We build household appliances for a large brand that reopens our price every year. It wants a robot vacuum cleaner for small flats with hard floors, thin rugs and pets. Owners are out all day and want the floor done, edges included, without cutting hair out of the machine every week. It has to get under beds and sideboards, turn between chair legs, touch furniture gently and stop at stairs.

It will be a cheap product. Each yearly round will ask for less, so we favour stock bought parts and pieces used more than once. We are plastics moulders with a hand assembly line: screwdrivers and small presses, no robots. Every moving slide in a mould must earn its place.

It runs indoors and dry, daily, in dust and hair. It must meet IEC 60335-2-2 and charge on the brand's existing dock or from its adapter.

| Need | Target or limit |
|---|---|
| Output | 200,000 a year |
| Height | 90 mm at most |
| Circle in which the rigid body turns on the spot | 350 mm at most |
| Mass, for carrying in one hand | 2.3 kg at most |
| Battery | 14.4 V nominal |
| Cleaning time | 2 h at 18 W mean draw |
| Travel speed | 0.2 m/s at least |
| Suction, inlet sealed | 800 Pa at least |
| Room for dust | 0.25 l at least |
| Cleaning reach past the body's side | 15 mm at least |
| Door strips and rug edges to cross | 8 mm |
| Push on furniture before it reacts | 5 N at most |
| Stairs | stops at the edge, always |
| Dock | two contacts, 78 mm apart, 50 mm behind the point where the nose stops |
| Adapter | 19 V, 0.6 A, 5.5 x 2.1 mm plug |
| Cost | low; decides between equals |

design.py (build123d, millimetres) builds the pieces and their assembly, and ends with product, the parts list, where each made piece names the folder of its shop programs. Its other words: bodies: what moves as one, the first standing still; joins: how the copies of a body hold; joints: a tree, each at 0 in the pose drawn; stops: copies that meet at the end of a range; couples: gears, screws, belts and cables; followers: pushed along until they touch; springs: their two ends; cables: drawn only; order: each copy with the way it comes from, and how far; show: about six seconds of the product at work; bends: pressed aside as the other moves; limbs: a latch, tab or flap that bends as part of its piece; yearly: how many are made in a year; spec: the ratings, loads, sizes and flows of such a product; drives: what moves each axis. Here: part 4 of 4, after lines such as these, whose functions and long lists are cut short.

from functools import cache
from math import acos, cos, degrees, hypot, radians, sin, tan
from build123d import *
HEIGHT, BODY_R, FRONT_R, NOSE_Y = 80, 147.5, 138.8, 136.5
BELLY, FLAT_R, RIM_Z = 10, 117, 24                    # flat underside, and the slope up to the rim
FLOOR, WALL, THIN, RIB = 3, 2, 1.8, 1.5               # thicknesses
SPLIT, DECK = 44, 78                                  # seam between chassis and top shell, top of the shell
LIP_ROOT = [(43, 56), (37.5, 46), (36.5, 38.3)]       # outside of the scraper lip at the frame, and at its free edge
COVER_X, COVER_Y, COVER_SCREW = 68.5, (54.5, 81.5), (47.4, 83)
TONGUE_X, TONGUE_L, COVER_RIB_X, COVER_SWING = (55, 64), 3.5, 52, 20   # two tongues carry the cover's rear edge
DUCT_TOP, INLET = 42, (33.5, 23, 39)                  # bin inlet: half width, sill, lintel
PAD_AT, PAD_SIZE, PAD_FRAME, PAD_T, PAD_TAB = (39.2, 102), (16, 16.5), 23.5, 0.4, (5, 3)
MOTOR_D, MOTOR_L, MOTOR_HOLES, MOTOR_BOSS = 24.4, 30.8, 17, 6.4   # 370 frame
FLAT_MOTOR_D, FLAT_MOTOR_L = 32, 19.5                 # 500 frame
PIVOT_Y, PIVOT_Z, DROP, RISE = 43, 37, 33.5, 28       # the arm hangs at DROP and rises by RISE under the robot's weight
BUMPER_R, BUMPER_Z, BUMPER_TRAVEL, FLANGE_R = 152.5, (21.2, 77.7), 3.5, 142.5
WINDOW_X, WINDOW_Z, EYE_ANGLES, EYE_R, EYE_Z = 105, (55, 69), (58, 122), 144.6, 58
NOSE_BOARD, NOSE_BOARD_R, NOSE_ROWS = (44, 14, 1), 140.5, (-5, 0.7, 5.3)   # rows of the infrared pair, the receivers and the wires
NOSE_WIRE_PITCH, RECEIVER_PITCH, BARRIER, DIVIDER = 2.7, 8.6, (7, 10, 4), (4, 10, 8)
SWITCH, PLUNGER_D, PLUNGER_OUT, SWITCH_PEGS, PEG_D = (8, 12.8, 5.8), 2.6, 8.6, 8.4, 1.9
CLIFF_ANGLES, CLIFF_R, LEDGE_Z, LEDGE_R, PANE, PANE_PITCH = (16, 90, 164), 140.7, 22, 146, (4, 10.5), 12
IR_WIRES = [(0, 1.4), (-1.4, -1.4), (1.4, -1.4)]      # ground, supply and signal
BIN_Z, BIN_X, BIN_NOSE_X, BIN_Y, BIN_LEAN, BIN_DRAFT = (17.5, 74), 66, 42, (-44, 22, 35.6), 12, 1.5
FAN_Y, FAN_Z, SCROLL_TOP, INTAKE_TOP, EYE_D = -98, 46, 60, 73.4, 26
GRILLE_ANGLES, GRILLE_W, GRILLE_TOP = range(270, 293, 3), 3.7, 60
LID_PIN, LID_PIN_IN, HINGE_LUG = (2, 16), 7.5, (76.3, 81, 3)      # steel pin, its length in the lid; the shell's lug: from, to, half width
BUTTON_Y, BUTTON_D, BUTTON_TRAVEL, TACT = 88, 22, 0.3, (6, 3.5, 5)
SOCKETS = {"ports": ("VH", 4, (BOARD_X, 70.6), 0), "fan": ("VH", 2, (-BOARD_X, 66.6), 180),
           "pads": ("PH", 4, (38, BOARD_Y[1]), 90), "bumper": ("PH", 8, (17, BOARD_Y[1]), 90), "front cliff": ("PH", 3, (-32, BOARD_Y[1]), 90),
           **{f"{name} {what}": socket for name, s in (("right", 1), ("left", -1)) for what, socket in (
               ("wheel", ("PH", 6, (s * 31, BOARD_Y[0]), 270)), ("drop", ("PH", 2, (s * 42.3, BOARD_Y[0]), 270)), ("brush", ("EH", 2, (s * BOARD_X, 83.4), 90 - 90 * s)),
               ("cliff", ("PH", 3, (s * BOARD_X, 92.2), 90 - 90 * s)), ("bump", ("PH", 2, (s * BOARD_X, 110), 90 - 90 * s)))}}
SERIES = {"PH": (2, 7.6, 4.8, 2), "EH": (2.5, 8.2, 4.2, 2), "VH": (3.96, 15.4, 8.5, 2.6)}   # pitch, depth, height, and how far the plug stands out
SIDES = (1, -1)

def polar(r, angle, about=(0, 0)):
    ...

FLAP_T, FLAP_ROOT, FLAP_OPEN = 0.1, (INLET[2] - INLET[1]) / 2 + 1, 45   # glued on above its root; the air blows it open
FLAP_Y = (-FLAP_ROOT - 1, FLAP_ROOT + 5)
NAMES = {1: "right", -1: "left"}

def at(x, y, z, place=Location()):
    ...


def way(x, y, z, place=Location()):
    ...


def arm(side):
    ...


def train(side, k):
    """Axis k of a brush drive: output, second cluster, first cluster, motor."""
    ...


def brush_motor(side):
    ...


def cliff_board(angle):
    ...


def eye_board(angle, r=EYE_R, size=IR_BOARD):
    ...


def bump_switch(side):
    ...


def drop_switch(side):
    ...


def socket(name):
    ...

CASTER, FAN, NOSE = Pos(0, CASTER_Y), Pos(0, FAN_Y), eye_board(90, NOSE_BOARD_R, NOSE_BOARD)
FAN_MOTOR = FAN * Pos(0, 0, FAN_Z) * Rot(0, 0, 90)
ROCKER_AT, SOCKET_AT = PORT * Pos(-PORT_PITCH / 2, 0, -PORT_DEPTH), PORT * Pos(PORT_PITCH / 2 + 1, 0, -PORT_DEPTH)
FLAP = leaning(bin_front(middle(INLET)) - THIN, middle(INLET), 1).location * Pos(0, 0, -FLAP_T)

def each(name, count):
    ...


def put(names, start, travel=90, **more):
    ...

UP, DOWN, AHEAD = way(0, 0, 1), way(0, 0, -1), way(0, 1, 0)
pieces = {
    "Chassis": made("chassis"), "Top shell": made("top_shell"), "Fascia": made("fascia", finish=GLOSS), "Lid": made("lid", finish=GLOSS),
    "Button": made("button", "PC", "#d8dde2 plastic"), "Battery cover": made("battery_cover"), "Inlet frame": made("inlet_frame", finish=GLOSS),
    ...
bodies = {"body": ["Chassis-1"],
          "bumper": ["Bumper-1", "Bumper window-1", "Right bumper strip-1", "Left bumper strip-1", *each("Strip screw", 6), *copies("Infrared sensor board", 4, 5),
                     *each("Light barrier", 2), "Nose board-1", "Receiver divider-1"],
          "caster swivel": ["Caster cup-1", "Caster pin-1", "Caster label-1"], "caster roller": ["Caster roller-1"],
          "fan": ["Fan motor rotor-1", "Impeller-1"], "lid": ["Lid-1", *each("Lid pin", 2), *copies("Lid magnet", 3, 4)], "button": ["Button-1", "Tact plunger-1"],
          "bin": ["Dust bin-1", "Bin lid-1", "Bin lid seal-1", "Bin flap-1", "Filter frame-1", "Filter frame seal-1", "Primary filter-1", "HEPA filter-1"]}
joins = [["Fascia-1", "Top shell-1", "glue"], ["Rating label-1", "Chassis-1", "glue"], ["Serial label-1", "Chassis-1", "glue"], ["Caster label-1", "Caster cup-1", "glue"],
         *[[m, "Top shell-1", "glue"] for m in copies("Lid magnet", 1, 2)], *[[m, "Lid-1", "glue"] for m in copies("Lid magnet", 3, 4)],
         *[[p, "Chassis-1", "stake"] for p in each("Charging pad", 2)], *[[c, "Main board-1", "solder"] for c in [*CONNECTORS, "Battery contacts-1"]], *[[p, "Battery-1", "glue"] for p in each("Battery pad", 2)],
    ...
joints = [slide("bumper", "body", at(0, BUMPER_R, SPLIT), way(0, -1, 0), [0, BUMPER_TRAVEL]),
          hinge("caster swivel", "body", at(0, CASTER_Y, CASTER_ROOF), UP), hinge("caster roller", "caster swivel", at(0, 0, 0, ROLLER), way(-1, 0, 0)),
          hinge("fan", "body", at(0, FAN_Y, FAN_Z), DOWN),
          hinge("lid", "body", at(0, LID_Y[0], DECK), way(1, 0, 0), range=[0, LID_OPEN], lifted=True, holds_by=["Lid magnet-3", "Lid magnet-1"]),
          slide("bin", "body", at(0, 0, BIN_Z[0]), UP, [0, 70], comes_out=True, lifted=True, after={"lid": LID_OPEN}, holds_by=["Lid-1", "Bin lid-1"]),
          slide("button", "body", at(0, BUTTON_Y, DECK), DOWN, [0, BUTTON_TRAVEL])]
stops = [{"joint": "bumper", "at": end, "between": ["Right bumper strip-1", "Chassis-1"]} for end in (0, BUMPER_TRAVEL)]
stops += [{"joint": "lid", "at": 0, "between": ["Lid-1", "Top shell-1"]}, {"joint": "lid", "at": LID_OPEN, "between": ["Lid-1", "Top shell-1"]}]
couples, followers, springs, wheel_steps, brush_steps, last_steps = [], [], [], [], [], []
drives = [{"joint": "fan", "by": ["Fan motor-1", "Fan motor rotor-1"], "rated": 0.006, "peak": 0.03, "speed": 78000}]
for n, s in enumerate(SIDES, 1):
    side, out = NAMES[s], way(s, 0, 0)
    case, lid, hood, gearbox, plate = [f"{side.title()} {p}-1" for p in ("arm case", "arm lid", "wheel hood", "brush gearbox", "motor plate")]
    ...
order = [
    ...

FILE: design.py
    *[{"put": [f"Lid pin-{n}"], "path": [way(s * (LID_PIN[1] + 0.5), 0, 0), way(0, 0, 10)]} for n, s in enumerate(SIDES, 1)], put("Fascia-1", UP, 15),
    *[{"group": f"proximity board {n}", "steps": [{"put": [f"Infrared sensor board-{n + 3}"]}, put(f"Light barrier-{n}", way(0, 0, 1, eye_board(a)), 10)]} for n, a in enumerate(EYE_ANGLES, 1)],
    {"group": "nose board", "steps": [{"put": ["Nose board-1"]}, put("Receiver divider-1", AHEAD, 15)]},
    {"group": "bumper", "steps": [{"put": ["Bumper window-1"]}, *[put(f"@{board}", UP, 20) for board in ("proximity board 1", "proximity board 2", "nose board")], put("Bumper-1", AHEAD, 90)]},
    put("@bumper", AHEAD, 170), put("Right bumper strip-1", DOWN, 50), put("Left bumper strip-1", DOWN, 50), put(each("Strip screw", 6), DOWN, 25),
    {"group": "battery", "steps": [{"put": ["Battery-1"]}, put(each("Battery pad", 2), UP, 10)]}, put("@battery", DOWN, 60),
    {"put": ["Battery cover-1"], "turn": {"at": at(0, COVER_Y[0], BELLY + 0.5), "axis": way(-1, 0, 0), "angle": COVER_SWING},
     "path": [way(0, *polar(TONGUE_L + 1.5, -COVER_SWING)), way(0, 0, -25)]}, put(each("Cover screw", 2), DOWN, 20),
    put("Scraper lip-1", DOWN, 20), put("Inlet frame-1", DOWN, 20), put(each("Frame screw", 3), DOWN, 20),
    {"group": "caster", "steps": [{"put": ["Caster cup-1"]}, put("Caster stem-1", DOWN, 45),
                                  {"group": "roller", "steps": [{"put": ["Caster roller-1"]}, put("Caster pin-1", way(1, 0, 0), 30)]}, put("@roller", DOWN, 30), put("Caster label-1", DOWN, 10)]},
    put("@caster", DOWN, 55), *last_steps, put(["Rating label-1", "Serial label-1"], DOWN, 10)]


def lead(d, colour, start, *points, body="body", pin=0):
    """A lead from the plug in a socket, or from a point, through points to an end on the body named."""
    places = [Vector(p) for p in points]
    if start:
        pitch, _, high, plug = SERIES[SOCKETS[start][0]]
        places.insert(0, (socket(start) * Pos(plug, pin * pitch, high / 2)).position)
    ways = [((b - here).normalized() + (here - a).normalized()).normalized() for a, here, b in zip(places, places[1:], places[2:])]
    first = Vector(*polar(1, SOCKETS[start][3])) if start else (places[1] - places[0]).normalized()
    on = ["body" if start else body] * (len(places) - 1) + [body]
    return {"d": d, "finish": f"{colour} plastic", "through": [[b, at(*p), way(*w)] for b, p, w in zip(on, places, [first, *ways, (places[-1] - places[-2]).normalized()])]}


def leads(d, colours, start, points, ends, body="body", pin=0, aside=(0, 0, 1)):
    """Cores that run side by side through the points, each to an end of its own; the first leaves pin 1 (on an EH plug the last pin)."""
    steps = [k - (len(colours) - 1) / 2 for k in range(len(colours))]
    return [lead(d, colour, start, *[Vector(p) + Vector(aside) * k * d for p in points], *end, body=body, pin=pin + k) for k, colour, end in zip(steps, colours, ends)]


def spot(place, *point):
    return tuple((place * Pos(*point)).position)


def tags(switch_place):
    return [[spot(switch_place, -SWITCH[0] - 2.5, 4 * t, SWITCH[2] / 2)] for t in SIDES]


def along_window(angle, core):
    return [(*polar(r, 90 + (angle - 90) * part), z + core) for r, part, z in ((145, 0.36, 67), (144.5, 0.6, 65.5), (143.8, 0.8, 65.5), (143.3, 0.92, 64))]


def nose_holes(side=0):
    """The nose board's row of wires, in its own plane: the bumper lead's eight from pin 1, or a proximity board's three on that side."""
    return [(-k * NOSE_WIRE_PITCH, NOSE_ROWS[2]) for k in ([side * (6.5 - k) for k in range(3)] if side else [3.5 - k for k in range(8)])]


def wire_holes(board_place):
    return [[spot(board_place, x, y, 0)] for x, y in IR_WIRES]


# Rails: VBAT 14.4 V from the pack through its 9 A contacts, the 6.3 A fuse F1, the 10 A "ports" plug and the 6 A main switch: 1.3 A in cleaning, 3.5 A with the wheels
# and the fan (2 A) at their limits, 6 A for the moment of a fan jam. 19 V, 0.6 A from pads or socket through fuse F3 and the charger U5, which holds 0.6 A and 16.8 V by itself. 3.3 V, 0.3 A from U2.
# Wheel motors (12 V by PWM, 0.44 A limit) on the bridges U3 and U4, their encoders on 3.3 V: "wheel" leads. Brush motors (0.3 A, 0.7 stalled) on Q1 and Q2 with shunts: "brush" leads.
# Fan (0.9 A, 4.5 stalled) on Q3 with a shunt and the self-resetting fuse F2: "fan" leads of 0.5 mm2 on a 10 A plug.
# Cliff and proximity boards on the pulsed 3.3 V of Q6, into the controller's converter: "cliff" leads (ground, supply, signal) and the "bumper" lead, which also serves the dock receivers.
# There is no stop button: the main switch cuts all drives. Drop and bumper switches: "drop" and "bump" leads; the robot counts as lifted when drop switches and cliff sensors agree.
# No lead fits a socket of another pin-out: the brushes have EH plugs, the pads the middle two ways of a PH4, and PH2 is the four switches' alone.
# Leads are plugged in before the top shell goes on. The bumper's is plugged in after it, through the notch in its nose, and is 110 long, so that the bumper can stand 80 ahead.
# Hot melt relieves the leads' soldered ends and is left out
BESIDE_BIN, PAIR, TRIO = BIN_X + 9, ("red", "black"), ("black", "red", "yellow")
BUMPER_CORES = {"GND": "black", "IR_SUPPLY": "red", "EYE_R": "yellow", "DOCK_R": "blue", "+3V3": "orange", "DOCK_L": "blue", "EYE_F": "yellow", "EYE_L": "yellow"}   # from pin 1
cables = [
    *leads(0.9, TRIO, "front cliff", [(-30, 126, 61), (-22, 129, 48), (-13, 134.5, 39.5), (-5, 139.5, 37)], wire_holes(cliff_board(90))),
    *leads(0.9, list(BUMPER_CORES.values()), "bumper", [(20, 127, 63), (26, 125, 57), (28, 119, 56), (22, 114.5, 56), (0, 114.5, 56), (-13, 114.5, 56), (-19, 121, 56), (-13, 128, 58), (-4, 131, 64)],
           [[spot(NOSE, x, y, -4), spot(NOSE, x, y, 0)] for x, y in nose_holes()], "bumper"),
    lead(1.3, "red", "pads", (38, 124.5, 61), (38.5, 120, 45), (PAD_AT[0], 115, 24), (PAD_AT[0], 112, BELLY + FLOOR + PAD_T), pin=-0.5),
    lead(1.3, "black", "pads", (36, 125, 61), (33, 117, 50), (30, 98, 46), (0, 90, 44), (-32, 91, 34), (-PAD_AT[0], 92, BELLY + FLOOR + PAD_T), pin=0.5),
    *leads(1.6, ("red", "red", "white", "black"), "ports", [(74, 64, 68), (BESIDE_BIN + 1, 38, 67), (BESIDE_BIN, 0, 64), (BESIDE_BIN + 1, -36, 58), (88, -57, 47)],
           [*[[spot(ROCKER_AT, 2.5 * t, 0, -21), spot(ROCKER_AT, 2.5 * t, 0, -15)] for t in (-1, 1)], *[[spot(SOCKET_AT, 2 * t, 0, -19), spot(SOCKET_AT, 2 * t, 0, -13)] for t in (-1, 1)]]),
    *leads(1.6, PAIR, "fan", [(-74, 60, 68), (-BESIDE_BIN, 38, 67), (-BESIDE_BIN, 0, 64), (-BESIDE_BIN, -42, 56), (-56, -70, 40), (-46, -98, 22)],
           [[(-18, FAN_Y + 8 * t, 14.6), spot(FAN_MOTOR, 9 * t, 0.5, -1.3 - MOTOR_L)] for t in SIDES])]
for s in SIDES:
    side, x = NAMES[s], lambda *points: [(s * p[0], *p[1:]) for p in points]
    angle, eye = CLIFF_ANGLES[1 - s], EYE_ANGLES[s < 0]
    cables += [
        *leads(1.2, PAIR, f"{side} wheel", x((35, 53.5, 62), (45, 52, 57)), [[spot(arm(s), 9 * t, -3 * s, -MOTOR_L - 7.5), spot(arm(s), 9 * t, 0, -MOTOR_L - 2.4)] for t in SIDES], f"{side} arm", -2),
        lead(2, "blue", f"{side} wheel", *x((37, 53.5, 66), (48, 50, 60), (51, 46, 51)), spot(arm(s), -5.5, -8.3 * s, -MOTOR_L - 2.4), body=f"{side} arm", pin=1),   # four cores, to the encoder
        *leads(0.9, ("white", "white"), f"{side} drop", x((47, 55, 66), (64, 51, 62), (79, 38, 60.5), (80, 22, 60), (84, 12, 59), (90, 12, 58)), tags(drop_switch(s))),
        *leads(1.2, PAIR, f"{side} brush", [], [[*x((train(1, 3)[0] + 9 * t - 7, 80 + 2 * t, 65.5)), spot(brush_motor(s), 9 * t * s, 0, -FLAT_MOTOR_L - 2.4)] for t in SIDES]),
        *leads(0.9, TRIO, f"{side} cliff", x((82, 91, 67), (104, 80, 65), (117, 60, 53), (124, 50, 41.5), (131, 45, 38)), wire_holes(cliff_board(angle))),
        *leads(0.9, ("green", "green"), f"{side} bump", x((70, 110, 61), (66, 108.5, 52), (57, 104.5, 46)), tags(bump_switch(s))),
        *[lead(0.9, TRIO[k], None, spot(NOSE, *hole, NOSE_BOARD[2]), spot(NOSE, hole[0] - 2 * s, hole[1] - 1, NOSE_BOARD[2] + 2), *along_window(eye, k), *wire_holes(eye_board(eye))[k], body="bumper")
          for k, hole in enumerate(nose_holes(s))]]


def run(seconds, left, right, sweep, fan, swivel, roller, bumper=0):
    return {"move": {"left wheel": left, "right wheel": right, "left brush": sweep, "right brush": sweep, "fan": fan,
                     "caster swivel": swivel, "caster roller": roller, "bumper": bumper, "button": 0}, "seconds": seconds, "steady": True}


product = {
    "name": "Robot vacuum cleaner", "yearly": 200000, "pieces": pieces, "bodies": bodies, "joins": joins, "joints": joints, "stops": stops, "couples": couples,
    "limbs": [{"name": "flap", "of": "Bin flap-1", "box": [[-INLET[0] - 3, FLAP_Y[0] - 1, -1], [INLET[0] + 3, FLAP_ROOT, 1]],
               "at": at(0, FLAP_ROOT, 0, FLAP), "axis": way(1, 0, 0, FLAP), "range": [0, FLAP_OPEN]}],
    "followers": followers, "springs": springs, "bends": [["Bumper leaf spring-1", "Bumper-1"]],
    "drives": drives, "cables": cables, "order": order,
    "show": [{"move": {"button": BUTTON_TRAVEL, "left suspension": RISE, "right suspension": RISE}, "seconds": 0.7},
             run(0.4, 80, 80, 0, 720, 180, 150), run(1.6, 620, 620, 1080, 5040, 180, 1550), run(0.2, 630, 630, 1200, 5580, 180, 1580, BUMPER_TRAVEL),
             run(0.4, 520, 520, 1200, 6660, 360, 1800), run(0.5, 700, 340, 1200, 8010, 450, 2250), run(0.3, 780, 420, 1200, 8820, 540, 2420),
             run(1.6, 1320, 960, 2280, 13140, 540, 3820), {"move": {"left suspension": 0, "right suspension": 0}, "seconds": 0.5}],
    "spec": {"grams": 2060, "volts": 14.4, "watts": 18, "run_hours": 2,
             "flows": [{"of": "air", "in": at(0, LIP_ROOT[1][1] + 3, BELLY + 6), "out": at(*polar(BODY_R - FLOOR / 2, GRILLE_ANGLES[4]), SPLIT + 8), "open": {"flap": FLAP_OPEN}}]},
}
